We need a high-energy ion implanter for the chip plants that still run 200 mm wafers. They have to drive boron, phosphorus and arsenic deep into the silicon, and their old machines are wearing out. Reckon on 12 machines a year. It should reach 4 MeV with phosphorus and put 0.8 mA of singly charged boron on the wafers. The beam must be clean: phosphorus 31 fully parted from masses 30 and 32, and no ions of the wrong energy. Resist on the wafers has to survive, so keep them under 100 °C. Customers want to tilt the wafer up to 10° either way about two axes, with the whole wafer still covered, and they expect 150 wafers an hour on short implants.

The wafers are standard, 0.725 mm thick, in 25-slot cassettes (6.35 mm pitch, first slot 25.4 mm up). An operator sets the cassettes down by hand between 850 and 1,100 mm above the floor. The whole machine, with everything that sticks out, has to stand in 3.5 x 7.2 m under a 2.7 m ceiling and weigh no more than 12 tonnes. The plant gives us 3 x 400 V at up to 100 kVA, cooling water, compressed air, nitrogen and scrubbed exhaust. Roughing pumps and other noisy plant can stand in the basement, with their lines coming up through the floor. Service people reach the machine from the right and the rear only. The left side faces a training aisle, and people there want to watch the beamline while it runs. X-rays at the outer skin must stay below 2 µSv/h on every side, and the dopant gases are poisonous.

We have our own machining, sheet metal, welding, paint and assembly halls. Outside we can call on foundries, forges, moulders, ceramics and coating firms, winders, electronics houses and the usual vacuum and motion suppliers.

The designer's answer:

**Two kilowatts on thin silicon**

I size the cooling for 1 mA of singly charged ions at 2 MeV, which is 2 kW. A 200 mm wafer weighs 53 g and holds about 37 J/K. Alone under the beam it would heat by 54 K every second, which rules out treating one wafer at a time. Spread over a batch on a spinning, water-cooled disk, the same beam gives each wafer about 120 W.

The disk carries 17 pockets of 201 mm on a radius of 572 mm. Neighbouring centres are 210 mm apart. With 18 they would be 199 mm apart and the pockets would overlap.

A flat disk would need clamps over the implanted face. I dish the rim by 10° instead. At 1,200 rpm a wafer feels 0.053 kg x 126² x 0.572 m = 480 N outward, of which 83 N presses it onto its silicone-coated pocket. The pocket's outer wall takes the rest. A light spring finger holds the wafer when the disk stands still.

**Reaching 4 MeV inside a room 3.5 m wide**

Triply charged phosphorus needs about 1.3 MV. A single electrode at that voltage, with the 0.8 kV/mm I allow in air, wants 1.7 m of clearance all round. It doesn't fit under a 2.7 m ceiling. A radio-frequency linear accelerator keeps its voltage inside earthed cans, so only the source and its terminal float, at 90 kV. The rounded lower edge of the terminal stands 225 mm above the transformer.

I use 14 resonators at 13.56 MHz, each with a 3 kW amplifier and about 80 kV on its drift tube. Seven at twice the voltage would each need four times the power, 84 kW of RF in all against 42 kW, and the plant gives 100 kVA. Across the 16 mm gaps, 80 kV makes 5 kV/mm in vacuum.

The cans are 435 mm across. Fourteen in one row would take more than 6 m. I stand a square chamber on its edge and put them on three faces in rows of five, five and four. Cells follow at 162 mm, so cans in one row stand 486 mm apart and the chamber is 2,890 mm long. The fourth face carries the lid, with pumps and lens feedthroughs. The drift tubes grow from 28 to 46 to 64 mm as the ions speed up. Sixteen electrostatic quadrupoles, one at each end of every cell, focus the beam.

**Right mass, right energy**

The first magnet bends the beam by 70° on a radius of 278 mm. Arsenic at 90 keV needs 1.35 T there. The resolving slit lies about 515 mm beyond the bend, where masses spread by ½ x (278 x (1 − cos 70°) + 515 x sin 70°) = 333 mm per unit of relative mass. A slit of 5.5 mm then resolves one part in 60. Phosphorus needs one in 32.

A second magnet, 1.5 T on 600 mm, bends the beam by about 31° behind the linac, and a slit rejects wrong energies. That bend sets the plan: the linac lies at 30° to the side wall, and the beam leaves the magnet toward the front. It also dips by 10°, so that it meets the dished rim square.

**Spin, scan and tilt without drives in vacuum**

The disk moves up and down through a fixed beam by ±125 mm. The spin motor, the gimbal and the scan screw work in air behind the chamber cover. A plate slides on a capped O-ring round the cover's slot, and a bellows lets the spindle tilt. Rails keep the plate 0.2 mm clear of its seat. Putting the pivot in the wafers' plane would put the gimbal in vacuum, so it lies 370 mm behind them. I pay for that in tilt range, as the check shows.

The disk's water channel sees about 26 bar from rotation plus the supply, some 31 bar. Its welded 3 mm cover, in a seat 20 mm wide, bends with 3.1 x 20² / (2 x 3²) = 69 MPa. Five short, staggered slots let the beam through to a dose cup and leave the rim whole.

**Wafers from hand to disk**

Cassettes stand at 972 mm on a ledge in front of a lifting window, and a safety scanner watches the opening. A robot on a track fills a 17-slot lock. The lock's elevator platen is also its inner valve: it holds 5 kN of air and 3.4 kN of seal force with a 12 kN cylinder. In vacuum a shuttle carries each wafer under the disk, a pedestal lifts it, and a swinging holder lays it in its pocket.

**X-rays, gas and the training aisle**

Lead 3 mm thick over all walls and roof would weigh about 2 t. I put 3 mm on the linac and source, where the rays arise, and 1.5 mm in the steel panels, 0.42 t in all. Most of the left wall and of the roof is clear panes, 12 mm thick. Four doors open to the right and rear, and seven stop buttons lie in one chain. The gas bottles hold their gas below atmospheric pressure, in a separate box with its own exhaust duct.

**Making twelve a year**

At this volume I avoid dies, except for the terminal's domed top, which is drawn.
- The linac chamber is hollowed from one aluminium bar, so that resonator faces and end ports need no weld between them.
- The 168 cans a year are spun from 3 mm aluminium, which asks for generous shoulder radii, and welded to turned necks.
- Magnet yokes are milled from annealed mild steel slab with the pole left standing, which saves a joint in the flux path.
- The disk is turned, pocketed on five axes and balanced last.
- Alumina cones are fired, then ground on the flange and on the sealing and brazing faces.
- The 90 kV bushing is epoxy cast under vacuum, with sheds on the air side.
- Parts that face the plasma are tungsten, molybdenum and graphite; the slits, liners and cups further down the beam are graphite.
- Frames are sawn tube, and panels are cut and folded sheet.

Pumps, gate valves, motors, ball screws, robot axes, power supplies and controllers are bought.

**Order of assembly**

Floor plates go down first. The process chamber follows with its hood, disk drive and lock, then the energy magnet. The linac's lenses are aligned on one bar before the chamber is closed, and the resonators are bolted on as tested units. Then come the analyzer, source and terminal, the services, racks and power cabinet, the loader, and last the walls and roof.

**Check against the brief**

- Size: met. 3,150 x 6,540 x 2,448 mm over door knobs, shelf and roof screws. That leaves 250 mm in height and 660 mm in length for the longer scan and the second lock.
- Mass: met on estimate, 9.3 to 10.4 t dry against 12. The second lock, longer chamber and added lead have still to be reckoned in. To be weighed.
- Supply: missed within the two amplifier racks, to be tested as a whole. I plan for 118 A at 400 V, which is 82 kVA. With all three racks at their full 42 A and 25 A for drives and controls it would be 151 A, or 105 kVA, so the beamline controller holds the three racks to 93 A together. At an efficiency of 75% the 42 kW of RF take 81 A of that, if the phases share it evenly. But each amplifier is wired to one phase, so seven in a rack load one of them with at least 3 x 17.4 = 52 A, above the feed's 42 and the power strip's 50. They need three-phase inputs and cords. Whether the other 12 A are enough for magnets and source at 4 MeV has to be tested; the plant's 100 kVA would allow the racks 119 A.
- Cassette height: met, 972 mm, between 850 and 1,100.
- Mass separation: met for phosphorus, 60 against 32. Arsenic 75 is not fully parted from 74 and 76.
- Wrong energies: to be tested at the energy slit.
- 4 MeV: to be tested. With 80 kV on every tube, triply charged phosphorus should reach about 4.5 MeV at best, and bunching the beam takes part of that margin. The energy magnet passes singly charged phosphorus only to about 1.3 MeV.
- 0.8 mA: to be tested.
- Wafers under 100 °C: to be tested. I expect less than 80 °C.
- Tilt: to be checked about the vertical axis. ±11° leaves just under 20 mm of scan beyond the wafer's edge, but the energy slit passes a beam 40 mm tall, which needs 20. Missed about the horizontal one. The gimbal turns ±11° there too, but each degree shifts the pocket by nearly 5 mm against the beam, and the scan has only about 23 mm to spare. Even the beam's centre covers the whole wafer only to about 4.5°, and a tall beam allows less. At 10° it needs nearly ±160 mm of scan, plus half the beam's height. The stroke must grow to that, and with it the chamber and the roof close above; the longer slide would also strike the dose cup, which needs a new seat.
- 150 wafers an hour: missed with one lock. A batch gets 408 s. Spinning 13 kg m² up and down with 40 N m takes over 80 s, and the lock must be emptied of one batch before it takes the next. That leaves under 5 s for each of 68 wafer moves, before pumping and implanting. In vacuum the strokes of shuttle, holder and pedestal alone, one after the other, take 2 x (877/600 + 84/120 + 96/150) = 5.6 s. A second lock must take turns with the first; then only the 34 moves in vacuum count, just under 10 s each before implanting. The chamber's front has no room for it beside the first, so front and loader must be rearranged and the new cycle worked out.
- X-rays: missed at the four exhaust holes in the roof, at the loader's roof and window, and behind the panes if they are ordered as entered. They are meant to be lead acrylic, but their material is entered only as acrylic, so the order must name the grade. Plain acrylic is no shield, and behind it I would expect about 20 µSv/h. At the wall 12 mm of lead acrylic should bring that to 1. On the roof 8 mm would let 2 through, which leaves no margin; the 4 mm more that I use there divide it by the cube root of 20, which gives 0.7. Each exhaust hole needs a lead baffle that lets the air pass; its shape and its hold under the roof have to be worked out. The loader's aluminium roof and its window carry no lead. Rays that pass to the left of the process chamber reach them after some 2.7 and 3.1 m, against 1 m at the left wall, which leaves 20 / 2.7² = 2.7 and 20 / 3.1² = 2.1 µSv/h. The loader's roof and back need lead or lead acrylic, whose hold has to be worked out too. Whether the sheet comes 3.1 m long has to be asked. Only a radiation survey can release the machine.
- Viewing from the left: met for the linac. The source and its terminal stand behind two steel panels at the rear corner. I ask the buyer whether people want to see these too; lead acrylic panes would then have to replace the panels.
- Service from the right and rear only: missed for the ten resonators on the aisle side. They come off toward the left wall, so its panes must be taken down first. These carry the fascias and the roof, which have to come off before them. Fourteen cans on the far side would need a much longer linac, so I ask the buyer whether the aisle may be closed for this. Missed for the disk too: it leaves the chamber only with the cover, toward the front, where the loader stands. Another way out, or a loader that rolls aside, has to be worked out.
- Poisonous gases: missed at the hose to the source, which runs outside the gas box. It needs a sleeve, over its coupling too, that the box's exhaust keeps under suction. Both ends of the sleeve have to be worked out: the gas manifold covers the hole in the box's floor through which it would be drawn empty, and the water junction beside the source's gas inlet leaves only 3 mm for its seat. The rest is to be tested for leaks and for suction in the gas box.

Two more weak spots. Stress at the worst dose slot is estimated at 110 MPa against a yield of 276. But the channel cover's weld reaches the middle slot, and as welded the disk keeps only about 110 there. It must be heat-treated again after welding, and its cover made of 6061, since the present 5052 would come out soft. Fatigue of slots and welds must be worked out for some nine starts an hour, and the disk needs an overspeed test. And renewing the analyzer's graphite liners means lifting the upper yoke first.

The model that follows still has the short scan, the single lock, the panes entered as plain acrylic, the open exhaust holes, the loader without lead, the bare gas hose, the single-phase amplifiers, the disk left soft at its weld and the loader in the disk's way out. I can't release it until all nine are changed and the buyer has answered about the aisle; panes, holes, the loader's lead, the hose and the disk's weld come first, since they protect people.

design.py (build123d, millimetres) builds the pieces and their assembly, and ends with product, the parts list, where each made piece names the folder of its shop programs. Its other words: bodies: what moves as one, the first standing still; joins: how the copies of a body hold; joints: a tree, each at 0 in the pose drawn; stops: copies that meet at the end of a range; couples: gears, screws, belts and cables; springs: their two ends; cables: drawn only; order: each copy with the way it comes from, and how far; show: about six seconds of the product at work; stands: false if it is held, hung or bolted down; mounted: what a wall, door or bench holds; window: a spring in windows of both bodies; bends: pressed aside as the other moves; yearly: how many are made in a year; spec: the ratings, loads, sizes and flows of such a product; drives: what moves each axis; tools: tool points with their payload; harnesses: wires and cables with their ends, holds and runs, cut to length. Part 1 of 10:

FILE: design.py
"""High-energy batch ion implanter: source, analyzer, 14-stage RF linac, energy magnet and a 17-wafer spinning disk in a panelled enclosure."""

import functools
from collections import Counter, defaultdict
from contextlib import contextmanager
from dataclasses import dataclass
from math import acos, asin, atan2, ceil, cos, degrees, hypot, pi, radians, sin, sqrt, tan

from build123d import *


ADD, CUT, KEEP = Mode.ADD, Mode.SUBTRACT, Mode.INTERSECT
RIGHT, LEFT, BACK, FRONT, UP, DOWN = (1, 0, 0), (-1, 0, 0), (0, 1, 0), (0, -1, 0), (0, 0, 1), (0, 0, -1)
HERE = Location()
SKETCH = {"x": Plane.YZ, "y": Plane.XZ, "z": Plane.XY}  # sketches across x are drawn in (y, z), across y in (x, z), across z in (x, y)
ALONG = {"x": Vector(RIGHT), "y": Vector(BACK), "z": Vector(UP)}


def point(at, p=(0, 0, 0)):
    """Where the point p of the frame at lies."""
    return [round(v, 4) for v in (at * Pos(*p)).position]


def heading(at, way):
    """Where the direction way of the frame at points."""
    return [round(v, 7) for v in (at * Pos(*way)).position - at.position]


def facing(p, way):
    """A frame at p whose z points along way."""
    return Plane(origin=p, z_dir=way).location


def circle_of(n, across, z=0, start=45):
    """n points on a bolt circle."""
    return [(across / 2 * cos(radians(start + 360 * k / n)), across / 2 * sin(radians(start + 360 * k / n)), z) for k in range(n)]


def corners(u0, u1, v0, v1, r=0):
    return [(u0, v0, r), (u1, v0, r), (u1, v1, r), (u0, v1, r)]


# ======== Sizes ========

# ---- Standards
WAFER_D, WAFER_T, SLOT_PITCH, FIRST_SLOT = 200, 0.725, 6.35, 25.4  # SEMI wafer and cassette
ISO_F = {63: (130, 70, 110, 12), 100: (165, 102, 145, 12), 160: (225, 153, 200, 16), 200: (285, 213, 260, 16), 250: (335, 261, 310, 16)}  # ISO 1609: outside, bore, bolt circle, thickness
RACK_U, RACK_PANEL, RACK_HOLES, RACK_OPENING = 44.45, 482.6, 465, 450  # IEC 60297, 19 inch
CAP_SCREW = {3: (5.5, 2.5, 0.5, 3.4), 4: (7, 3, 0.7, 4.5), 5: (8.5, 4, 0.8, 5.5), 6: (10, 5, 1, 6.6), 8: (13, 6, 1.25, 9), 10: (16, 8, 1.5, 11), 12: (18, 10, 1.75, 13.5), 16: (24, 14, 2, 17.5)}  # ISO 4762: head, key, pitch, clearance hole
GROOVE_DEEP, GROOVE_WIDE, CORD = 0.78, 1.3, 5  # vacuum face seals: groove in cords, usual cord
LARGE_RING, SMALL_RING = 274, 77  # the O-ring of the lock and of the ISO-F250 port; that of the disk's hub and under the drives' flanges

# ---- Enclosure; the origin is on the floor under the front left corner
WIDTH, LENGTH, HEIGHT = 2760, 6200, 2440
STEP, BAY = 350, 720  # behind the loader's bay the left wall steps out
FLOOR, FLOOR_SEAMS = 10, (BAY, 2340, 4240)
FOOT_HIGH, FOOT_PAD, FOOT_LUG, JACK_HIGH = 30, 11, 80, 64
FRAME_Z = FLOOR + FOOT_HIGH  # underside of the frames
SEAT_6204, SEAT_6010, STATOR_SEAT = 46.98, 79.98, 169.92  # N7 for the outer rings, a shrink fit for the spin motor
GATE_THICK, ROD_OUT = 70, 45  # gate valves face to face; free rod of a vacuum cylinder
TURBO_LONG, GAUGE_HIGH, LOCK_GAUGE, CYLINDER_LONG = {100: 200, 160: 250}, 115, 56, 160
JACKET, LINING = 3, 1.5  # lead against X-rays: on source and linac, and in the steel panels
PORT_HIGH, TERMINAL_WAYS = 50, (11, 30)  # services come up through the floor; a coil's cable clamps and water ports

# ---- Linac; x runs with the beam from the first upper near resonator
BEAM_Z, LINAC_SKEW = 1070, 30
LINAC_PLAN = Pos(704, 4289, 0) * Rot(0, 0, LINAC_SKEW - 90)
LINAC = LINAC_PLAN * Pos(0, 0, BEAM_Z)
TANK = LINAC * Rot(45, 0, 0)  # the square chamber stands on an edge
TANK_IN, TANK_OUT, TANK_HALF, TANK_WALL, TANK_LID = -780, 2110, 125, 25, 20
TANK_END, LEDGE_DEEP, LEDGE_Z, LEDGE_HALF = 40, 12, -72, 104  # each end wall is stepped, and lies on the milled top edge of its bracket
CELL, CELLS, BLANK_CELL = 162, 15, 13
ROW_ROLL = (90, -90, 0)  # lower near, upper far, upper near
LENS_X = [CELL * (k - 2.5) for k in range(CELLS + 1)]
LENS_HALF, LENS_D, LENS_SEAT, LENS_PLATE, LENS_WINDOW, LENS_WEB, LENS_KEY = 33, 150, 72, 5, 58, 6, 3
APERTURE, POLE_D, POLE_CIRCLE, POLE_HALF, POLE_RING, RING_SPAN = 30, 32, 66, 12, 100, (17, 22)
DRIFT_D, DRIFT_GAP, DRIFT_LONG, GRADE = 60, 16, {"Short": 28, "Middle": 46, "Long": 64}, 5  # the tubes grow with the ions' speed, five cells to a length
LINAC_PUMPS, GAUGE_X, SLIT_X, SLIT_HALF, SLIM_GATE = (CELL * 2, CELL * 8), CELL * 5, -540, 10, 40
LEAD_X, LEAD_Y, LEAD_DEEP, LEAD_HIGH, LEAD_CIRCLE = [CELL * (4 * k - 1) for k in range(4)], 62, 26, 115, 48  # one feedthrough serves four lenses
CAN_D, CAN_WALL, CAN_SHOULDER, CAN_TOP = 435, 3, 335, 1005
NECK_D, NECK_TOP, NECK_FLANGE, NECK_THICK, NECK_BOLTS = 156, 250, 210, 16, 184
CAP_D, CAP_THICK, CAP_SPIGOT, VEE_TIP, VEE_ANGLE = 450, 28, 10, 4, 20
CAP_TOP, VEE_ROOT = CAN_TOP + CAP_THICK, VEE_TIP + (CAP_D - CAN_D) / 2 * tan(radians(VEE_ANGLE))
FLARE_TIP = CAN_WALL * cos(radians(VEE_ANGLE))
HANDLE_Z, HANDLE_D, HANDLE_BEND, HANDLE_HALF, HANDLE_Y = (480, 920), 8, 24, 80, (-197, -256)
CONE_D, CONE_FOOT, CONE_TOP, STEM_D, STEM_TOP, TIP_D, TIP_LONG, TIP_SPIGOT = 150, TANK_HALF + 12, 300, 20, 318, 40, 35, 15
COIL_R, COIL_PITCH, COIL_TURNS, COIL_Z, COIL_BEND, COIL_TUBE, FEED_TUBE = 110, 55, 7, 490, 36, (18, 3), 6  # 3.8 uH against 36 pF: 13.56 MHz
COIL_EASE, COIL_LEG, COIL_TAIL, TAP_ANGLE = 2, 64, 122, 15
NIPPLE_D, NIPPLE_BORE, NIPPLE_TOP = 4.5, 3, TIP_LONG + TIP_SPIGOT + 16
WATER_Z, OUTLET_Y, UNION_PORT = 19, -178, (0, -17, 22)  # the end plate's passage
TUNER_D, TUNER_HIGH, TUNER_STROKE, PLUNGER_TOP = 100, 48, 20, 930
BEAM_TUBE, LEG_Y, LEG_TOP, LEG_INSET, BRACKET_T = (100, 100, 8), 150, 650, 205, 15
LEG_X = (TANK_IN + LEG_INSET, TANK_OUT - LEG_INSET)
SILL_TOP, SILL_OVER = FRAME_Z + BEAM_TUBE[1], 95
BRACKET_FOOT = LEG_TOP + JACK_HIGH - BEAM_Z
MANIFOLD_Z, MANIFOLD_W, MANIFOLD_H, MANIFOLD_OVER, GALLERY_D, GALLERY_Z = (400, 480), 40, 60, 40, 22, 10  # supply and return
DROP_X = [min(CELL * (k - 2) + (150, 120, -85)[k % 3], LEG_X[1] - 95) for k in range(CELLS)]  # where each cell's lines come down
DUCT_W, DUCT_H, DUCT_T, DUCT_INSET, DUCT_GATE = 380, 50, 3, 70, (1080, 1540)  # the cables leave through the gate in its far side
DUCT_Y = LEG_Y + BEAM_TUBE[0] / 2

# ---- Energy magnet: it turns the beam to the front and dips it to meet the dished rim square on
DISH, FILTER_X, FILTER_R, GUIDE_D, GUIDE_WALL = 10, 2420, 600, 60, 3
BEAM_IN, BEAM_OUT = Vector(heading(LINAC, RIGHT)), Vector(0, -cos(radians(DISH)), -sin(radians(DISH)))
FILTER = Plane(origin=point(LINAC, (FILTER_X, 0, 0)), x_dir=BEAM_IN + BEAM_OUT, z_dir=BEAM_OUT.cross(BEAM_IN)).location
FILTER_POLE, FILTER_STEPS = (150, -35), ((32, 60), (48, 80), (70, 100))  # half the pole's length and its middle; height and half width of each step
FILTER_WINDOW, FILTER_YOKE, FILTER_HALF, FILTER_RETURN, FILTER_BUILD = 150, 170, 190, (145, 335), 76
SLIT_SEAT, FLAG_WALL, FLAG_STROKE, FLAG_HALF, FLAG_PORT = (56, 8), 16, 60, 42, 68  # the cup comes out through the port, on its actuator
MAGNET_AMPS, FILTER_TURNS = 80, 560  # two coils give 1.5 T; with its fringe that is 0.11 Wb, and 1.7 T in the yoke

# ---- Process chamber; the origin is the gimbal's centre at mid scan, y toward the beam
PADS, PAD_R, PAD_Y, DISK_R, DISK_FLAT, DISK_T, HUB_Y = 17, 572, 370, 688, 450, 14, 317
SCAN, TILT, PIVOT_Y = 125, 11, 940
SPOT_Z = BEAM_Z - (FILTER.position.Y - PIVOT_Y - PAD_Y) * tan(radians(DISH))
PIVOT = Pos(round(FILTER.position.X), PIVOT_Y, round(SPOT_Z + PAD_R))
UPSTREAM = Pos(PIVOT.position.X, PIVOT_Y + PAD_Y, SPOT_Z) * Rot(DISH - 90, 0, 0)  # z runs back along the beam from the wafer
BEAM_PAD, FLAG_BOX, FLAG_SIDE = 290, 100, 135
ROOM_X, ROOM_Z, ROOM_CORNER, ROOM_WALL = 760, 885, 420, 30
COVER_OUT, SLIDE_Y, COVER_IN, BASE_IN, BASE_OUT, RIB_Y = 110, 130, 170, 575, 615, 695
SEAL_FACE, SEAL_CHANNEL, SEAL_WING, SEAL_X, SEAL_Z, SLOT_R = 70, 105, 94, 280, 385, 110
SLIDE_CORD, SLIDE_GROOVE, SLIDE_GAP, COVER_BOSS = 7, 5, 0.2, 25  # the sliding seal is squeezed 26%; a boss on the inside keeps its seat flat under vacuum
RAIL_X, BLOCK_Z, SCREW_AT, NUT_Z, THRUST_Z, SCAN_MOTOR_Z = 245, 250, (340, 55), 380, 540, 630
RING_OUT, RING_IN, RING_HALF, CHEEK_X, CHEEK_T, YOKE_Z, YOKE_T = 185, 150, 30, 195, 40, 124, 23
ALPHA_SPLINE, BETA_SPLINE, SPLINE_TIGHT = (8, 36, 40, 7), (6, 26, 30, 6), 0.03  # ISO 14: teeth, root, tip, tooth width; the hubs are shrunk on, so they have no backlash
RING_SEAT, RING_SHOULDER = 14, 41  # the spindle stands on the lower bearing, and that on a shoulder: the seat's depth, the bore under it
SPINDLE_NOSE, SPINDLE_FLANGE, SPINDLE_CAN, SPINDLE_END, SPINDLE_BEARINGS = 295, -105, -145, -235, (229, -135)
BELLOWS_FRONT = SEAL_CHANNEL - 12
CRYO_AT, CRYO_LONG, CUP_Z, CUP_PLUG, BEAM_BOSS, RIB_FILLET = (250, 350), {200: 400, 250: 520}, -612, 22, 220, 16
CRYO_MANIFOLD, CRYO_BLOCK = Pos(2520, 2015, FLOOR), (70, 110, 240)  # half its width and depth, its height
COVER_RIBS, RIB_WIDE, RIB_TOP, RIB_SPAN = (-SEAL_X - 60, 430), 50, -10, (450, 780)
HUB_BORE, HUB_DEEP, FEED_Z, LANCE_HEAD, LANCE_TUBE = 76, 28.5, HUB_Y + 25, 14, (10, 1)
PILOT_LONG, PILOT_PLAY = 8, 0.02  # the shaft's spigot centres the disk in its hub bore
PAD_DEEP, DOSE_W = 1, 6
DOSE_R, DOSE_WEBS = (460, 505, 550, 595, 635, 670), (-3, 7, 0, -7, 3)  # the dose slot is staggered over five webs between the pads, which leaves the rim whole
WATER_W, WATER_DEEP, WATER_X, WATER_R = 12, 5, 25, 470  # at 1200 rpm the channel holds 31 bar, which bends its cover with 70 MPa
COVER_W, COVER_T, COVER_PLAY, COVER_R = 20, 3, 0.2, 462
CLIP_R, CLIP_W, CLIP_T, CLIP_LAND = 375, 50, 0.8, HUB_Y + 14
FINGER_W, FINGER_R, FINGER_TOP, FINGER_ROOM = 16, 474.4, 358, 8  # a finger stands 0.4 into the wafer's edge and pushes it on the fence with 1.4 N
STAND_TUBE, STAND_X = (80, 80, 4), (-730, 650)
STAND_TOP = PIVOT.position.Z - ROOM_Z - ROOM_WALL

# ---- Wafer path in vacuum: the shuttle passes under the disk, and the holder swings the wafer onto the pad 55 degrees from the bottom
LOAD_X, HOLDER_SWING = -517, 84.18
LOAD_POSE = {"scan": -124.3, "alpha": 0.11, "beta": 8.22, "spin": 12.7}  # the pad lies under the holder's wafer
STAND_OFF = {**LOAD_POSE, "scan": -115, "alpha": -2.1}  # and has drawn back square from it, for the holder's swing
HOLDER_Y, HOLDER_Z, HOLDER_REACH, HOLDER_DROP, JAW_Z = 690, -296, 115, 405, -348
JAW_W, JAW_ANGLE, JAW_ROOM, HOOK_X, HOOK_Y = 40, 35, (48, 104, 3), 80, -50  # the jaws' reliefs in the disk: across, from the pad's centre, deep
JAW_VEE, JAW_LIP, JAW_UNDER, JAW_BITE = 60, 1.5, 1.5, 0.3  # the groove's angle; its lips reach over and under the wafer; an empty jaw shuts so much further
JAW_ROOT = (WAFER_D + WAFER_T / tan(radians(JAW_VEE / 2))) / 2
HOOD_HALF, HOOD_T, HOOD_FLOOR, HOOD_TOP, HOOD_END, HOOD_SLOPE = 150, 20, -880, -235, 1270, 335
HOOD_SEAM = (HOOD_END, HOOD_FLOOR + 165)
HOOD_PUMP_Y, HOOD_PLUG, STAGE_X, STAGE_TOP, FORK = 1075, 25, -80, -795, 270
TABLE_Z, SHUTTLE_Z, LOCK_Y = 975, 715, 868
ELEVATOR_STROKE, PEDESTAL_STROKE, JAW_STROKE = 392, 96, 4
LOCK = Pos(PIVOT.position.X + LOAD_X, LOCK_Y, 0)
LOCK_HALF, LOCK_BACK, WELL_Z, LOCK_LID, BELL_HIGH, BELL_ROOM, BELL_LIFT = 155, PIVOT_Y + COVER_OUT - LOCK_Y, 500, 20, 170, 146, 165
LOCK_PORTS = [(y, -11.5) for y in (-10, -70, -104)]  # roughing, vent and gauge
COLUMN_AT, HEAD_Z, HEAD_W, HEAD_TOP = 127, 1410, 298, 1665  # the wafer passes the columns by 5
COLUMNS = [(u * COLUMN_AT, v * COLUMN_AT) for u, v in ((-1, -1), (-1, 1), (1, 1))]

# ---- Analyzing magnet; the origin is the centre of the bend, x halves it
BEND, BEND_R, POLE_EXIT_X = 70, 350, -1005
BEAM_R, SLIT_W = 278, 5.5  # between the guide's two ports the poles bend the beam on this radius, which images the arc slit on the resolving slit: M/dM 60
POLE_CENTRE = (BEND_R - BEAM_R) / cos(radians(BEND / 2))
ANALYZER = LINAC * Pos(POLE_EXIT_X, BEND_R, 0) * Rot(0, 0, -90 - BEND / 2)
GUIDE_Z, COIL_TOP, YOKE_TOP, CRADLE_T, GUIDE_OVER = 60, 140, 260, 100, 100
YOKE_BACK, YOKE_OUT, COIL_BORE, COIL_OUT = -30, 570, (BEAM_R - 75, BEAM_R + 160), 640
POLE_TIP, POLE_ROOT = (BEAM_R - 50, BEAM_R + 50, 28), (BEAM_R - 70, BEAM_R + 110, 45)  # inner and outer radius and height of the pole's two steps
GUIDE_ROOM, GUIDE_SEAM, LINER_SEAT, INNER_LINER, BEAM_DUMP = 23, 40, 2, (268, 286), (555, 585)
GUIDE_WATER_R, GUIDE_WATER_Z, WATER_BORE = 500, -42, 7  # 2 l/min take 2 kW out of the floor at a rise of 14 C
ANALYZER_TURNS = 484  # two coils give 1.35 T, for arsenic at 90 keV; the narrow pole keeps the flux within what yoke and return carry
GUIDE_PORTS, GUIDE_WATER = ([Rot(0, 0, side * BEND / 2) * facing((r, side * GUIDE_OVER, z), (0, side, 0)) for side in (-1, 1)] for r, z in ((BEND_R, 0), (GUIDE_WATER_R, GUIDE_WATER_Z)))
GUIDE_DRILLING = round(GUIDE_OVER + GUIDE_WATER_R * tan(radians(BEND / 2))) + 10
CRADLE_X, CRADLE_Y, MAGNET_TUBE = (130, 570), 200, (60, 60, 4)
SKID_TOP, SKID_T, SKID_X, SKID_Y = 240, 10, (-130, 1100), (5100, 6080)
MAGNET_STAND_TOP = BEAM_Z - YOKE_TOP - CRADLE_T - JACK_HIGH

# ---- Ion source; x runs back along the beam from the pole's entry edge
SOURCE = ANALYZER * Rot(0, 0, -BEND / 2) * Pos(BEND_R, 0, 0) * Rot(0, 0, -90)
SOURCE_HALF, SOURCE_TOP, SOURCE_FOOT, ELECTRODE_X, BUSHING_LONG, BUSHING_BOLTS = 110, 110, -400, 210, 135, 212
SOURCE_BORE, GUARD_T, GUARD_LONG, BUSHING_BORE = 190, 8, 24, (212, 150)  # 26 of vacuum round the live head; an earthed guard ring screens the bushing's foot
CATHODE_SEAT = (12.5, -22, -18)  # in its holder: bore, from the rib, to
FOOT_HALF, FOOT_T, FOOT_BOLTS, FOOT_RING = 128, 18, 280, 220  # the square flanges between chamber and bushing
SOURCE_FACE = ELECTRODE_X + SOURCE_HALF
ARC_FRONT, ARC_BACK, ARC_HALF, CATHODE_X = 266, 310, 36, 284
HEAD_X, ROD_Y, ROD_Z, ROD_D, ROD_STUB, SOURCE_FLANGE, SOURCE_STEM = ARC_BACK - 14, 11, ARC_HALF + 20, 7, 40, 20, 70
SOURCE_NOSE = ARC_BACK - SOURCE_FACE - BUSHING_LONG
BUBBLER_Z, BUBBLER_HIGH, GAS_NOSE, SOURCE_PUMP_Z = -21, 30, 50, -300
SOURCE_WATER = [(SOURCE_FACE - 25, SOURCE_HALF - 25, z) for z in (-290, -330)]  # the corners of two drillings, which cool the chamber and earth the water
CORE_AT, CORE_D, CORE_LOW, CORE_SPIGOT, ARM_T, ARM_SLOT = (300, 230), 40, -130, 28, 20, 24  # no part of the magnet is nearer to the live flange than the chamber is
SOURCE_TURNS, SOURCE_AMPS, GAS_BORE = 1500, 5, 4.6
COLLAR_Z, TILT_Z, STAGE_HIGH = -520, -570, 35
STAGE_Z, STIRRUP_BAR = TILT_Z - 40 - 2 * STAGE_HIGH, (6, 140, 10)  # the bracket's floor; its thickness, width and bend radius
MANIPULATOR_BELLOWS = (96, 70, SOURCE_FOOT - 20 - COLLAR_Z)

# ---- Terminal
TERMINAL = Pos(395, 5685, 985)
TERMINAL_W, TERMINAL_D, TERMINAL_H, TERMINAL_R, TERMINAL_T = 625, 340, 925, 60, 3
TERMINAL_SKEW, ROLL_D, ROLL_WALL = 110, 25, 1.5  # the corner toward the analyzer stands back, and a tube rounds the lower edge: 2.3 kV/mm on its surface, below corona
VENT_D, TERMINAL_VENTS = 20, [(300, 110), (400, 110), (400, 200)]
NOTCH_X, NOTCH_Z, POST_HIGH = 375, 360, 250  # it leaves room to draw the source out, and ends just above the analyzer for its air gap
TERMINAL_POSTS, TERMINAL_FEED, TRANSFORMER_AT = [(450, 45), (570, 45), (450, 295)], (560, 300), (495, 150)
GAS_X, GAS_Y, GAS_PORTS, GAS_COVER, GAS_TOP = [150 + 55 * k for k in range(4)], 162, (0, 92, 128), 3, 25  # outlet, inlet and bottle of each row
GAS_SCREWS, C_SEAL = 21.8, (7.4, 0.6)  # 1.125 inch down port: two M4 across each port, and the seal's counterbore
GAS_DROP, GAS_BLOCK = ((GAS_X[2] + GAS_X[3]) / 2, GAS_Y), (GAS_X[0] - 18, GAS_X[-1] + 18, GAS_Y - 24, GAS_Y + GAS_PORTS[2] + 20)
GAS_DUCT, GAS_DUCT_D, GAS_DUCT_WALL = (265, 68), 90, 4.3
DECK_PLATE, PARTITION_X, SUPPLY_AT, SUPPLY, FIBRE_Y = 6, NOTCH_X + 6, (486, 170), (64, 110, 640), -70  # the supply: half its width and depth, its height
LEAD_WINDOW, FILAMENT_WIRE = (170, 280, 110, 220), (3, 1.2)  # bend radius and diameter
EARTH_PIVOT, EARTH_ARM, EARTH_BALL = (TERMINAL_W - TERMINAL_T / 2, 60, 25 - POST_HIGH), 235, 14

# ---- Racks along the right wall; each faces its own -y
RACK_W, RACK_D, RACK_H, RACK_T = 595, 640, 1700, 3
RACKS = [Pos(2645, 4640 + 600 * k, FLOOR) * Rot(0, 0, 90) for k in range(3)]
POWER, POWER_W, POWER_D = Pos(2690, 2980, FLOOR) * Rot(0, 0, 90), 760, 280
GEAR_DEEP, UNIT_DEEP, RACK_ENTRY = 25, 560, 100  # the back is open this far to each side
TROUGH_X, TROUGH_Y, LANE = (1520, 1980), (3500, 6120), 18
DRIVE_PANEL_U, INTERLOCK_PANEL_U, CONTROLLER_U, RACK_FLOOR = 7, 6, 3, 80
RACK_PIN, RACK_LUGS = (98, 20, 12), (*range(0, 35, 5), 16, 24, 28)  # two pins carry each heavy unit's rear in lugs of the rack: out, up, diameter; the lugs' levels
UNIT_HALF, NOOK_X, NOOK_Y = 220, 110, 440  # the units' rear corners are set back for the mains and bus plugs
FEED_WAY, FEED_FLOOR, BRIDGE_T = (28, 200), RACK_H - 50, 2  # the feeds pass through the side walls under the tops
BRIDGE_LONG = RACKS[0].position.Y - POWER.position.Y - (RACK_W + POWER_W) / 2
STRIP_X, STRIP_FRONT, STRIP_TOP, STRIP_BUTTONS, KEYHOLE = 267, 380, RACK_H - 18, (400, 1400), 14
CHASSIS_SCREWS = [(side * x, z) for side in (-1, 1) for x, z in ((155, 22), (205, 85), (205, 240))]  # on the drive panel
CHASSIS_H, CHASSIS_LIP = 250, 24
BOARD_W, BOARD_D, BOARD_T, BOARD_Y, PILLAR, TRAY_TOP = 200, 120, 1.6, 370, 15, 12
BOARD_HOLES = [(u * (BOARD_W / 2 - 8), v * (BOARD_D / 2 - 8)) for u in (-1, 1) for v in (-1, 1)]
BOARD_PLUGS = {"J1": (-62, "+24V 0V STOP START RUN DOORS EXHAUST DRIVES BEAM"), "J2": (-26, "VACUUM BEAM 0V"), "J3": (48, "DRIVES FAULT 0V"), "J4": (72, "FUSED WATER 0V")}  # along the rear edge
PANEL_PLUG, PANEL_NETS = (-60, -48), "RUN 0V FAULT 0V EXHAUSTED BEAM"
GEAR = POWER * Pos(0, POWER_D - RACK_T - GEAR_DEEP, 0)  # the face of the gear plate
BREAKER, CONTACTOR, DC_SUPPLY = (105, 165, 100), (120, 170, 160), (150, 125, 200)  # wide, high, deep
BREAKER_AT, CONTACTOR_AT, DC_SUPPLY_AT, RAIL_Z = (170, 400), ((170, 740), (20, 740)), (-160, 400), 1080
MAIN_Y, TAP_Y, CLAMP_DEEP = -42, -20, 12  # the two rows of cable clamps
MAINS_WAYS = circle_of(5, 40, start=252)[::-1]
BANK, BANK_X, TERMINALS, TERMINALS_X = (468, 90, 76), -180, (106, 60, 55), -292

# ---- Loader frame
TUBE, SILL_HIGH, FRAME_Y, FRAME_TOP = 50, 100, 80, 2210
FRAME_TUBE = (TUBE, TUBE, 4)
POST_X, STUD_X, TOWER_BACK, BAY_BACK, REAR_LEG_X = (80, 260, 2217, 2732), (990, 1480), 675, 1003, 1000
POST_FOOT, MID_RAIL_Z, APRON_Z, BEAM_RAIL_Z = FRAME_Z + SILL_HIGH, 340, 680, 1985
TOWER_RUNGS = (760, 1640, 1925, FRAME_TOP - TUBE / 2)
DECK_T, APRON_Y, LEDGE_BACK, DECK_FRONT = 12, 40, 298, 708

# ---- Front covers
SKIN, COVER_DEEP, KICK_TOP, SEAM = 2.5, 38, 100, 3
OPENING, HEADER_Z = (355, 2190), 1955  # the window between the posts
MIDDLE, CLEAR_W = sum(OPENING) / 2, OPENING[1] - OPENING[0] - 2 * SEAM
STRIP_HIGH, SHELF_Z, SHELF_THICK, SHELF_OUT, SHELF_R = 100, 872, 88, 300, 80
INSET_W, INSET_Z, BUTTON_PLATE, BUTTON_Z = 800, (210, 348), (128, 248, 1145, 1500), (1417, 1246)
CONSOLE_W, CONSOLE_OPENINGS, REVEAL = 400, ((882, 1108), (1283, 1568), (1705, 1818)), 26
CONSOLE_X, TRAY_Z, TRAY_W, TRAY_OUT, TRAY_SLOPE = (OPENING[1] + WIDTH) / 2, 850, 490, 235, 14

# ---- Wafer handling in air
WINDOW_Y, WINDOW_T, WINDOW_LIFT, SASH_X, SASH_TOP = 246, 8, 240, 1330, 1690
CASSETTE_Y, CASSETTE_PITCH, CASSETTE_HIGH, NEST = 140, 390, 203, 3
CASSETTE_X = (MIDDLE - CASSETTE_PITCH / 2, MIDDLE + CASSETTE_PITCH / 2)
ROBOT = Pos(900, (CASSETTE_Y + LOCK_Y) / 2, 0)
DUMMY_X, BUFFER_X, ALIGNER_X = 560, 830, 1105
TRACK_X, TRACK_LONG, TRACK_HIGH, COLUMN_TOP, ARM_Z, BLADE_Z, BLADE_LONG, REACH_HOME = 1015, 1200, 80, 800, 890, 994, 230, -145
BLADE_T, BLADE_PORT, BLADE_FOIL, VACUUM_BORE = 2, 23, 0.3, 3
BLADE_W, BLADE_SLOT, BLADE_CUP = 90, 46, BLADE_LONG - 46  # the tines pass the aligner's chuck
CHAIN_Y, CHAIN_W, CHAIN_H, CHAIN_LONG = 105, 56, 24, 810
TRACK_MIDDLE, CHAIN_TOP = (DUMMY_X + CASSETTE_X[1]) / 2, POST_FOOT + TRACK_HIGH
CHAIN_R = (CHAIN_TOP - FLOOR - CHAIN_H) / 2
CHAIN_BEND = (ROBOT.position.X - TRACK_MIDDLE + pi * CHAIN_R - CHAIN_LONG) / 2  # its centre, from the fixed end
FULL_REACH = (LOCK_Y - CASSETTE_Y) / 2 - BLADE_LONG - REACH_HOME

# ---- Walls and roof; a panel's x runs along the wall and its y inward
PLINTH, PANEL_DEEP, WALL_T, PANE, ROOF_PANE, ROOF_T, BOLT_LINE, BAY_FRONT = 50, 50, 3, 12, 12, 3, 34, 56
PANEL_Z, FASCIA_Z, EAVES = FLOOR + PLINTH, HEADER_Z, HEIGHT - ROOF_PANE
ROOF_FOLD, ROOF_TIES = 110, (1830, 930)  # the roofs' free edges are folded down as beams, and those over the loader are screwed together
WALL_STOP, AISLE_STOP = (150, 0, BUTTON_Z[0] - PANEL_Z), (310, POWER_D, 1560)  # stop buttons on the fixed panels of the service sides, and inside on the power cabinet
NARROW, DOOR_W, DOOR_PIVOT, DOOR_SWING = 421, 905, (25, 15), 126
WIDE = (LENGTH - 5 * NARROW - BAY) / 3
FASCIA_SEAMS = (BAY, BAY + WIDE, LENGTH - 5 * NARROW, LENGTH - 3 * NARROW, LENGTH)  # on the left wall
REAR_SPAN, RIGHT_SPAN, ROOF_BAYS, FASCIA_TAB = WIDTH + STEP - 2 * PANEL_DEEP, 6 * DOOR_W, 4, 8
PANEL_BOLT, PANE_SCREW, PANE_WASHER = 90, 20, (18, 1.6)  # the screws stand this far from a panel's edge; on acrylic they bear by a wide washer
EXHAUST_D, COLLAR_DEEP, COLLAR_T = 200, 60, 2
EXHAUSTS = {"Process roof": (2100, 1150), "Linac roof": (2200, 850), "Source roof": (1100, 685)}  # from each bay's front left corner


# ======== Features ========

def outline(points):
    """A closed wire through corners (u, v) or (u, v, radius); a negative radius is a chamfer of that size."""
    flat, turns = [Vector(*p[:2]) for p in points], []
    for k, p in enumerate(flat):
        r = points[k][2] if len(points[k]) > 2 else 0
        a, b = (flat[k - 1] - p).normalized(), (flat[(k + 1) % len(flat)] - p).normalized()
        half = acos(max(-1, min(1, a.dot(b)))) / 2
        turns.append((p + a * (r / tan(half)), p + (a + b).normalized() * (r / sin(half) - r), p + b * (r / tan(half))) if r > 0 else (p - a * r, None, p - b * r))
    edges = []
    for k, (start, middle, end) in enumerate(turns):
        if (start - turns[k - 1][2]).length > 1e-6:
            edges.append(Edge.make_line(turns[k - 1][2], start))
        if middle is not None:
            edges.append(Edge.make_three_point_arc(start, middle, end))
        elif start != end:
            edges.append(Edge.make_line(start, end))
    return Wire(edges)


def prism(points, a, b, axis="z", mode=ADD, at=HERE):
    """Sketches an outline across the axis and extrudes it from a to b."""
    sketch = at * Pos(ALONG[axis] * a) * SKETCH[axis].location * Face(outline(points))
    extrude(sketch, amount=b - a, dir=(at * Pos(ALONG[axis])).position - at.position, mode=mode)


def block(x0, x1, y0, y1, z0, z1, mode=ADD, r=0, at=HERE):
    """A block whose upright edges have the radius r."""
    prism(corners(x0, x1, y0, y1, r), z0, z1, "z", mode, at)


def rod(d, a, b, axis="z", mode=ADD, on=((0, 0),), at=HERE):
    """Round bosses or holes from a to b along the axis, one on each sketch point."""
    circles = [at * Pos(ALONG[axis] * a) * SKETCH[axis].location * Pos(*p[:2]) * Face(Wire.make_circle(d / 2)) for p in on]
    extrude(circles, amount=b - a, dir=(at * Pos(ALONG[axis])).position - at.position, mode=mode)


def pattern(points, a, b, on, axis="z", mode=CUT):
    """One outline, repeated on each sketch point."""
    faces = [Pos(ALONG[axis] * a) * SKETCH[axis].location * Pos(*p[:2]) * Face(outline(points)) for p in on]
    extrude(faces, amount=b - a, dir=ALONG[axis], mode=mode)


def turned(points, axis="z", mode=ADD, at=HERE, arc=360):
    """Revolves a profile of (radius, place along the axis[, corner radius])."""
    frame = at * facing((0, 0, 0), ALONG[axis])
    revolve(frame * Plane.XZ.location * Face(outline(points)), Axis.Z.located(frame), arc, mode=mode)


def ring(outside, bore, a, b, axis="z", mode=ADD, at=HERE):
    turned(corners(bore / 2, outside / 2, a, b), axis, mode, at)


def stud(d, pitch, shoulder, tip):
    """The profile of a threaded end, from the axis at its chamfered tip to the relief at its shoulder."""
    way, root = 1 if shoulder > tip else -1, d / 2 - 0.7 * pitch
    return [(0, tip), (root, tip), (d / 2, tip + way * 0.7 * pitch), (d / 2, shoulder - way * 2 * pitch), (root, shoulder - way * 2 * pitch), (root, shoulder)]


def folded(line, t, a, b, axis="z", r=None):
    """Sheet of thickness t, lying left of the line, with bends of inside radius r; from a to b along the axis."""
    r, flat, near, far = r or t, [Vector(*p) for p in line], [], []
    for k, p in enumerate(flat):
        ways = [(v - u).normalized() for u, v in zip(flat, flat[1:])][max(k - 1, 0):k + 1]
        left = [Vector(-w.Y, w.X) for w in ways]
        q = p + (left[0] + left[-1]) * (t / (1 + left[0].dot(left[-1])))
        radii = (0, 0) if len(ways) == 1 else (r + t, r) if ways[0].cross(ways[1]).Z > 0 else (r, r + t)
        near.append((p.X, p.Y, radii[0]))
        far.append((q.X, q.Y, radii[1]))
    prism(near + far[::-1], a, b, axis)


def pan(w, h, deep, t):
    """An upright panel on y = 0, from x = 0 and z = 0, with four flanges toward +y and relieved corners."""
    relief = 2 * t + 0.5
    folded([(0, deep), (0, 0), (w, 0), (w, deep)], t, relief, h - relief)
    folded([(deep, h), (0, h), (0, 0), (deep, 0)], t, relief, w - relief, "x")


def lid(w, d, deep, t):
    """A level panel under z = 0, centred, with four flanges downward and relieved corners."""
    relief = 2 * t + 0.5
    folded([(w / 2, -deep), (w / 2, 0), (-w / 2, 0), (-w / 2, -deep)], t, relief - d / 2, d / 2 - relief, "y")
    folded([(d / 2, -deep), (d / 2, 0), (-d / 2, 0), (-d / 2, -deep)], t, relief - w / 2, w / 2 - relief, "x")


def swept(path, d, wall=0):
    """Rod, cord or tube along a wire."""
    section = Face(Wire.make_circle(d / 2), [Wire.make_circle(d / 2 - wall)] if wall else [])
    sweep(facing(path @ 0, path % 0) * section, path)


def bent(points, r, d, wall=0):
    """Rod or tube through points, with bends of centre-line radius r."""
    with BuildLine() as way:
        FilletPolyline(*points, radius=r)
    swept(way.wire(), d, wall)


def cord_groove(line, face, way, axis="z", cord=CORD, deep=GROOVE_DEEP * CORD):
    """The groove of a cord seal in the face that looks along way (1 or -1); line(n) is the cord's middle, moved outward by n."""
    band = Face(outline(line((GROOVE_WIDE - 0.5) * cord)), [outline(line(-cord / 2))])
    extrude(Pos(ALONG[axis] * face) * SKETCH[axis].location * band, amount=deep, dir=ALONG[axis] * -way, mode=CUT)


def cord_seal(line, axis="z", cord=CORD):
    with BuildPart() as p:
        swept(SKETCH[axis].location * outline(line(0)), cord)
    return p.part


def box_tube(section, length, axis):
    """A sawn length of hollow section (width, height, wall), centred on the axis, from 0."""
    w, h, wall = section
    with BuildPart() as p:
        prism(corners(-w / 2, w / 2, -h / 2, h / 2, 2 * wall), 0, length, axis)
        prism(corners(wall - w / 2, w / 2 - wall, wall - h / 2, h / 2 - wall, wall), 0, length, axis, CUT)
    return p.part


def plate(x0, x1, y0, y1, z0, z1, r=0):
    with BuildPart() as p:
        block(x0, x1, y0, y1, z0, z1, r=r)
    return p.part


def sleeve(outside, bore, a, b, axis="z"):
    with BuildPart() as p:
        ring(outside, bore, a, b, axis)
    return p.part


# ======== Parts list and fitting ========
# A screw, fitting or O-ring is placed once, under "Fitting". That gives the pieces which it passes their holes and grooves:
# HOLES[piece] lists (kind, mouth, way in, diameter, depth, pitch or groove bore) in the piece's own coordinates.

PIECES, PLACES, HOLES, BODIES = {}, defaultdict(list), defaultdict(list), {"frame": []}
JOINS, JOINTS, DRIVES, COUPLES, SPRINGS, STOPS, ORDER = [], [], [], [], [], [], []
BENCH, RIDING = [ORDER], ["frame"]

AL, AL_SHEET, AL_PLATE = "aluminium 6061-T6", "aluminium 5052-H32", "aluminium 5083"
STEEL, SHEET, STAINLESS = "mild steel S235", "steel DC01", "stainless steel 304"
LEAD_ACRYLIC = "acrylic"
BRIGHT, SATIN, GRAPHITE = "aluminium", "stainless steel", "#38383a plastic"
WHITE, PALE, GREY, DARK, BLACK = "#dfe2e1 paint", "#c6cbcc paint", "#969ea1 paint", "#55585a paint", "#1c1c1e paint"
RED, GOLD, BEIGE, SLATE, LAVENDER = "#d42f30 paint", "#d9c27e paint", "#dcd6c4 paint", "#55556e paint", "#9496b6 paint"


def name_of(make):
    return make.__name__[5:].replace("_", " ").capitalize().replace("Rf ", "RF ")


def listed(entry):
    """Enters a piece in the parts list under its function's name, and sinks its screw holes and seal grooves as the last features."""
    def enter(shape):
        name = name_of(shape)
        PIECES[name] = entry if "bought" in entry else {"folder": shape.__name__[5:], **entry}

        @functools.cache
        @functools.wraps(shape)
        def make():
            blank = shape()
            with BuildPart() as p:
                add(blank)
                for kind in ("groove", "counterbore", "clear", "tap"):
                    tools = [Solid.extrude(facing(mouth, way) * Face(Wire.make_circle(d / 2), [Wire.make_circle(more / 2)] if kind == "groove" else []), Vector(way) * depth)
                             for what, mouth, way, d, depth, more in HOLES[name] if what == kind]
                    if tools:
                        add(tools, mode=CUT)
            return p.part
        return make
    return enter


def made(material, finish, **more):
    return listed({"material": material, "finish": finish, **more})


def bought(name, finish, grams=None, **more):
    return listed({"bought": name, "finish": finish, **({"grams": grams} if grams else {}), **more})


def piece_of(copy):
    return copy.rpartition("-")[0]


def place_of(copy):
    return PLACES[piece_of(copy)][int(copy.rpartition("-")[2]) - 1]


def all_of(*pieces):
    return [f"{piece}-{k + 1}" for piece in pieces for k in range(len(PLACES[piece]))]


def several(things):
    return list(things) if isinstance(things, (list, tuple)) else [things]


def copy_of(piece, at, body=None):
    PLACES[piece].append(at)
    BODIES.setdefault(body or RIDING[-1], []).append(name := f"{piece}-{len(PLACES[piece])}")
    return name


def way_in(at, way, travel, then):
    return {"path": [heading(at, move) for move in (Vector(way) * travel, *then)]} if then else {"from": heading(at, way), "travel": travel}


def step(copies, at, way, travel, then=()):
    BENCH[-1].append({"put": list(copies), **(way_in(at, way, travel, then) if BENCH[-1] else {})})


def put(piece, at, way=UP, travel=100, then=(), **joins):
    """Fits a copy at each place; it would leave along way and then by further moves, in its own axes. weld=, glue=, press= and so on name what it is joined to."""
    names = [copy_of(piece, place) for place in several(at)]
    step(names, several(at)[0], way, travel, then)
    JOINS.extend([name, other, how] for how, others in joins.items() for other in several(others) for name in names)
    return names if isinstance(at, list) else names[0]


def put_in_place(piece, at, how, **joins):
    """Fits what has no straight way in: a band that is opened, a tube that is threaded through."""
    name = put(piece, at, **joins)
    BENCH[-1][-1] = {"put": [name], "in_place": how}
    return name


def unit(fixed, moving, at, body, way=UP, travel=100, then=()):
    """Fits both parts of a bought unit in one step; the moving part rides on body."""
    names = [copy_of(fixed, at), copy_of(moving, at, body)]
    step(names, at, way, travel, then)
    return names


@contextmanager
def group(name, at=HERE, way=UP, travel=300, then=()):
    """What is fitted within is built aside, then brought in as one."""
    BENCH.append(steps := [])
    yield
    BENCH.pop()
    first = not BENCH[-1]
    BENCH[-1].append({"group": name, "steps": steps})
    BENCH[-1].append({"put": ["@" + name], **({} if first else way_in(at, way, travel, then))})


@contextmanager
def riding(body):
    """What is fitted within moves with that body."""
    RIDING.append(body)
    yield
    RIDING.pop()


def hole(copy, kind, at, d, depth, more=0):
    """A hole in the copy's piece, from the origin of at along its -z."""
    own = place_of(copy).inverse() * at
    mouth, way = tuple(own.position), tuple((own * Pos(*DOWN)).position - own.position)
    known = HOLES[piece_of(copy)]
    if not any(h[0] == kind and h[3] == d and (Vector(h[1]) - Vector(mouth)).length < 0.01 for h in known):
        known.append((kind, mouth, way, d, depth, more))


def thread(copy, male, at, d, pitch, length):
    own = place_of(copy).inverse() * at
    entry = {"male": male, "d": d, "pitch": pitch, "from": point(own), "to": point(own, (0, 0, -length))}
    if entry not in (threads := PIECES[piece_of(copy)].setdefault("threads", [])):
        threads.append(entry)


def bolt(d, length, at, seats, way, through, into, grip, sink=0, then=(), piece=None):
    """Cap screws with their heads on seats and toward way: clear through grip, tapped beyond it, counterbored by sink; then: further moves on their way out; piece: if not of steel."""
    head, _, pitch, clear = CAP_SCREW[d]
    if not piece:
        PIECES[piece := f"Screw M{d}x{length}"] = {"bought": f"ISO4762 M{d}x{length}", "finish": SATIN}
    places, deep = [at * facing(seat, way) for seat in seats], length - grip + 3 * pitch
    for place in places:
        for copy in several(through):
            hole(copy, "clear", place, clear, grip)
        if sink:
            hole(several(through)[0], "counterbore", place * Pos(0, 0, sink), head + 2, sink)
        hole(into, "tap", place * Pos(0, 0, -grip), d, deep, pitch)
        if "bought" in PIECES[piece_of(into)]:
            thread(into, False, place * Pos(0, 0, -grip), d, pitch, deep)
    names = [copy_of(piece, place) for place in places]
    step(names, at, way, length + sink + 2, then)
    return names


def screw_in(piece, at, into, d, pitch, length, start=HERE, travel=None, deep=None, then=()):
    """Fits a piece by its own thread, which runs from start along -z."""
    name = copy_of(piece, at)
    step([name], at * start, UP, travel or length + 5, then)
    threaded(name, into, at * start, d, pitch, length, deep)
    return name


def threaded(male, female, at, d, pitch, length, deep=None):
    deep = deep or length + 3 * pitch
    hole(female, "tap", at, d, deep, pitch)
    thread(male, True, at, d, pitch, length)
    thread(female, False, at, d, pitch, deep)


def o_ring(bore, at, grooved, cord=CORD, travel=10):
    """An O-ring in a groove of the face at z = 0 of at."""
    PIECES[piece := f"O-ring {bore}x{cord}"] = {"bought": f"ORING {bore}x{cord}", "material": "rubber FKM"}
    hole(grooved, "groove", at, bore + 2 * GROOVE_WIDE * cord, GROOVE_DEEP * cord, bore)
    return put(piece, at * Pos(0, 0, -GROOVE_DEEP * cord / 2), UP, travel)


def axis_of(name, kind, on, at, way, span, by, rated, speed, brake=False, **more):
    """A driven joint that moves the body of the same name."""
    JOINTS.append({"name": name, "type": kind, "on": on, "moves": name, "at": point(at), "axis": heading(at, way), **({"range": list(span)} if span else {}), **more})
    DRIVES.append({"joint": name, "by": list(by), "rated": rated[0], "peak": rated[1], "speed": speed, "brake": brake})


# ======== Pieces ========

# ---- Standard parts and units that several modules use

@functools.cache
def make_screw(d, length):
    head, key, pitch, _ = CAP_SCREW[d]
    with BuildPart() as p:
        turned([(0, -length), (d / 2 - pitch / 2, -length), (d / 2, pitch / 2 - length), (d / 2, 0), (head / 2, 0), (head / 2, 0.9 * d), (0.45 * head, d), (0, d)])
        prism([c[:2] for c in circle_of(6, key / cos(radians(30)), start=0)], 0.45 * d, d, mode=CUT)
    return p.part


@functools.cache
def make_o_ring(bore, cord):
    with BuildPart() as p:
        Torus((bore + cord) / 2, cord / 2)
    return p.part


@bought("levelling foot M20 x 1.5 with anchor lug, 25 kN", "zinc steel", 1100)
def make_levelling_foot():
    with BuildPart() as p:
        block(-40, FOOT_LUG + 20, -40, 40, 0, FOOT_PAD, r=39)
        prism([c[:2] for c in circle_of(6, 34)], FOOT_PAD, FOOT_PAD + 12)
        rod(20, FOOT_PAD, FOOT_HIGH + 35)
    return p.part


@bought("levelling jack M24 with ball head, 30 kN", SATIN, 1300)
def make_levelling_jack():
    with BuildPart() as p:
        turned([(0, -30), (12, -30), (12, 10), (30, 10, 10), (30, 48, 14), (18, 48), (18, JACK_HIGH), (0, JACK_HIGH)])
    return p.part


def screen(d, top, at=HERE):
    """A perforated disc in a port."""
    rod(d, top - 1, top, at=at)
    rod(0.28 * d, top - 1, top, mode=CUT, on=circle_of(6, 0.64 * d), at=at)


def kf_stub(at, long):
    """ISO 2861 KF40 flange with a splinter screen, on a stub along z."""
    turned([(17.5, 0), (20, 0), (20, long - 5), (27.5, long - 3), (27.5, long), (20.6, long), (20.6, long - 2.5), (17.5, long - 2.5)], at=at)
    screen(36, long - 2.5, at)


def turbo_outlet(size):
    return facing((ISO_F[size][1] / 2, 0, 0.74 * TURBO_LONG[size]), RIGHT)


def turbo_side(size, turn, along=0):
    """A place on the motor's housing, so far round from the outlet; y runs toward the inlet."""
    return Rot(0, 0, turn) * Pos(ISO_F[size][1] / 2 + 12, 0, 0.74 * TURBO_LONG[size] + along) * Rot(0, 90, -90)

def turbopump(size):
    """Stands on its inlet flange at z = 0."""
    (outside, bore, _, thick), long = ISO_F[size], TURBO_LONG[size]
    with BuildPart() as p:
        turned([(bore / 2, 0), (outside / 2, 0), (outside / 2, thick), (bore / 2 + 8, thick), (bore / 2 + 8, 0.6 * long), (bore / 2 + 12, 0.6 * long), (bore / 2 + 12, 0.88 * long),
                (0.35 * bore, 0.88 * long), (0.35 * bore, long), (0, long), (0, 25), (bore / 2, 25)])
        kf_stub(turbo_outlet(size), PORT_HIGH)
    return p.part


@bought("Pirani and hot-cathode combination gauge, 1000 to 5e-10 mbar, with controller head and seal, 24 V", "#3d6ea5 paint", 450)
def make_ion_gauge():
    with BuildPart() as p:
        turned([(0, -16), (12, -16), (12, 0), (19, 0), (19, 10), (13, 10), (13, 40), (0, 40)])
        block(-30, 30, -30, 30, 40, GAUGE_HIGH, r=6)
    return p.part


@bought("KF40 bulkhead nipple M48, for the line to the remote roughing pump", SATIN, 380)
def make_foreline_port():
    with BuildPart() as p:
        rod(48, -FLOOR, 0)
        prism([c[:2] for c in circle_of(6, 64)], 0, 12)
        kf_stub(HERE, PORT_HIGH)
        rod(35, -FLOOR, 12, mode=CUT)
    return p.part


@bought("hose union M27 with strainer, bore 22", SATIN, 300)
def make_water_port():  # on the manifolds, and in the floor for the remote chiller
    with BuildPart() as p:
        rod(27, -FLOOR, 0)
        rod(34, 0, PORT_HIGH)
        prism([c[:2] for c in circle_of(6, 41.6)], 0, 14)
        rod(GALLERY_D, -FLOOR, PORT_HIGH, mode=CUT)
        screen(GALLERY_D + 1, PORT_HIGH - 2)
    return p.part


@bought("coil terminal block: two cable clamps 35 mm2 and two push-in water ports 8", "#38393d plastic", 350)
def make_coil_terminal():  # potted onto the winding's tails
    with BuildPart() as p:
        block(0, 30, -25, 25, -40, 40, r=4)
        rod(7, 10, 25, "y", CUT, [(15, side * z) for side in (-1, 1) for z in TERMINAL_WAYS])
    return p.part


def channel(wide, long):
    """An open cable trough along x, from y = 0."""
    folded([(0, DUCT_H), (0, 0), (wide, 0), (wide, DUCT_H)], DUCT_T, 0, long, "x")


VACUUM_CYLINDER = "bellows-sealed air cylinder 25 x 100 with face seal and reed switches"


@bought(VACUUM_CYLINDER, BRIGHT, 900)
def make_vacuum_cylinder():
    with BuildPart() as p:
        rod(70, 0, 10)
        block(-19, 19, -19, 19, 10, CYLINDER_LONG, r=5)
        rod(12.1, 0, 150, mode=CUT)
    return p.part


@bought(VACUUM_CYLINDER, SATIN, 180)
def make_vacuum_cylinder_rod():
    with BuildPart() as p:
        rod(12, -ROD_OUT, 145)
        rod(8, -ROD_OUT - 10, -ROD_OUT)
    return p.part


def gate_length(size):
    return 2.6 * ISO_F[size][1] + 40


def gate_body(size, thick=GATE_THICK):
    """The bore is along z from 0; the gate draws back toward +x."""
    (outside, bore, _, _), half = ISO_F[size], thick // 8 + 0.1
    with BuildPart() as p:
        prism([(-outside / 2, -outside / 2, outside / 2 - 1), (1.6 * bore + 15, -outside / 2, 8), (1.6 * bore + 15, outside / 2, 8), (-outside / 2, outside / 2, outside / 2 - 1)], 0, thick)
        rod(thick - 10, 1.6 * bore + 15, gate_length(size), "x", on=[(0, thick / 2)])
        rod(bore, 0, thick, mode=CUT)
        prism([(-bore / 2 - 4, -bore / 2 - 3.1, bore / 2), (1.5 * bore + 14, -bore / 2 - 3.1), (1.5 * bore + 14, bore / 2 + 3.1), (-bore / 2 - 4, bore / 2 + 3.1, bore / 2)], thick / 2 - half, thick / 2 + half, mode=CUT)
    return p.part


def gate_ears(size, z):
    """Two bolts beside the gate's way stand in for those of the bolt circle that would cross it."""
    outside, bore, _, _ = ISO_F[size]
    return [(0.4 * outside, side * (outside + bore + 6) / 4, z) for side in (-1, 1)]


def gate_plate(size, thick=GATE_THICK):
    with BuildPart() as p:
        rod(ISO_F[size][1] + 6, thick / 2 - thick // 8, thick / 2 + thick // 8)
    return p.part


# ---- Floor plates: earth plane, drip tray and shield under the modules, which are bolted into them

@made(STEEL, PALE)
def make_loader_floor():
    return plate(0, WIDTH, 0, BAY, 0, FLOOR)


@made(STEEL, PALE)
def make_process_floor():
    return plate(0, WIDTH + STEP, 0, FLOOR_SEAMS[1] - FLOOR_SEAMS[0], 0, FLOOR)


@made(STEEL, PALE)
def make_linac_floor():
    return plate(0, WIDTH + STEP, 0, FLOOR_SEAMS[2] - FLOOR_SEAMS[1], 0, FLOOR)


@made(STEEL, PALE)
def make_source_floor():
    return plate(0, WIDTH + STEP, 0, LENGTH - FLOOR_SEAMS[2], 0, FLOOR)


# ---- Linac frame

@made(STEEL, DARK)
def make_linac_sill():
    return box_tube(BEAM_TUBE, LEG_X[1] - LEG_X[0] + 2 * SILL_OVER, "x")


@made(STEEL, DARK)
def make_linac_tie():
    return box_tube(BEAM_TUBE, 2 * LEG_Y - BEAM_TUBE[0], "y")


@made(STEEL, DARK)
def make_linac_leg():
    return box_tube(BEAM_TUBE, LEG_TOP - 20 - SILL_TOP, "z")


@made(STEEL, DARK)
def make_linac_saddle():
    return plate(-55, 55, -LEG_Y - 55, LEG_Y + 55, -20, 0, 8)


@made(STEEL, DARK)
def make_linac_duct():  # carries the cables along the sills
    start = LEG_X[0] + DUCT_INSET
    with BuildPart() as p:
        channel(DUCT_W, LEG_X[1] - DUCT_INSET - start)
        block(DUCT_GATE[0] - start, DUCT_GATE[1] - start, DUCT_W - 10, DUCT_W, 0, DUCT_H, CUT)
    return p.part


def bracket_plate(top):
    with BuildPart() as p:
        folded([(-BRACKET_T, top), (-BRACKET_T, BRACKET_FOOT), (LEG_INSET - LEDGE_DEEP + 55, BRACKET_FOOT)], BRACKET_T, -LEG_Y - 55, LEG_Y + 55, "y", 25)
        for side in (-1, 1):
            prism([(side * LEDGE_HALF, 0), (side * LEDGE_HALF, LEDGE_Z - 5), (side * (LEG_Y + 55), -170), (side * (LEG_Y + 55), 0)], -BRACKET_T, 0, "x", CUT)
        rod(80, -BRACKET_T, 0, "x", CUT, [(0, -225)])
    return p.part


@made(STEEL, DARK)
def make_linac_bracket():  # bent plate under the ledge on each end of the chamber; the foot turns inward
    return bracket_plate(LEDGE_Z)


@made(STEEL, DARK)
def make_bracket_gusset():
    with BuildPart() as p:
        prism([(30, 0), (toe := LEG_INSET - LEDGE_DEEP + 50, 0), (toe, 85), (0, 170), (0, 30)], -5, 5, "y")
    return p.part


@made(AL, BRIGHT)
def make_water_manifold():  # hard-anodised bar: a gallery that is fed at its end, and a port for each load
    with BuildPart() as p:
        block(LEG_X[0] - MANIFOLD_OVER, LEG_X[1] + MANIFOLD_OVER, 0, MANIFOLD_W, -MANIFOLD_H / 2, MANIFOLD_H / 2)
        rod(GALLERY_D, LEG_X[0] - MANIFOLD_OVER, LEG_X[1] + MANIFOLD_OVER - 15, "x", CUT, [(MANIFOLD_W / 2, GALLERY_Z)])
    return p.part


# ---- Linac chamber and lenses

def tank_seal_line(n):
    edge = TANK_WALL - 6 - n
    return corners(TANK_IN + TANK_END - TANK_WALL + edge, TANK_OUT - TANK_END + TANK_WALL - edge, edge - TANK_HALF, TANK_HALF - edge, 26 + n)


def tank_room_line():
    return corners(TANK_IN + TANK_END, TANK_OUT - TANK_END, TANK_WALL - TANK_HALF, TANK_HALF - TANK_WALL, 20)
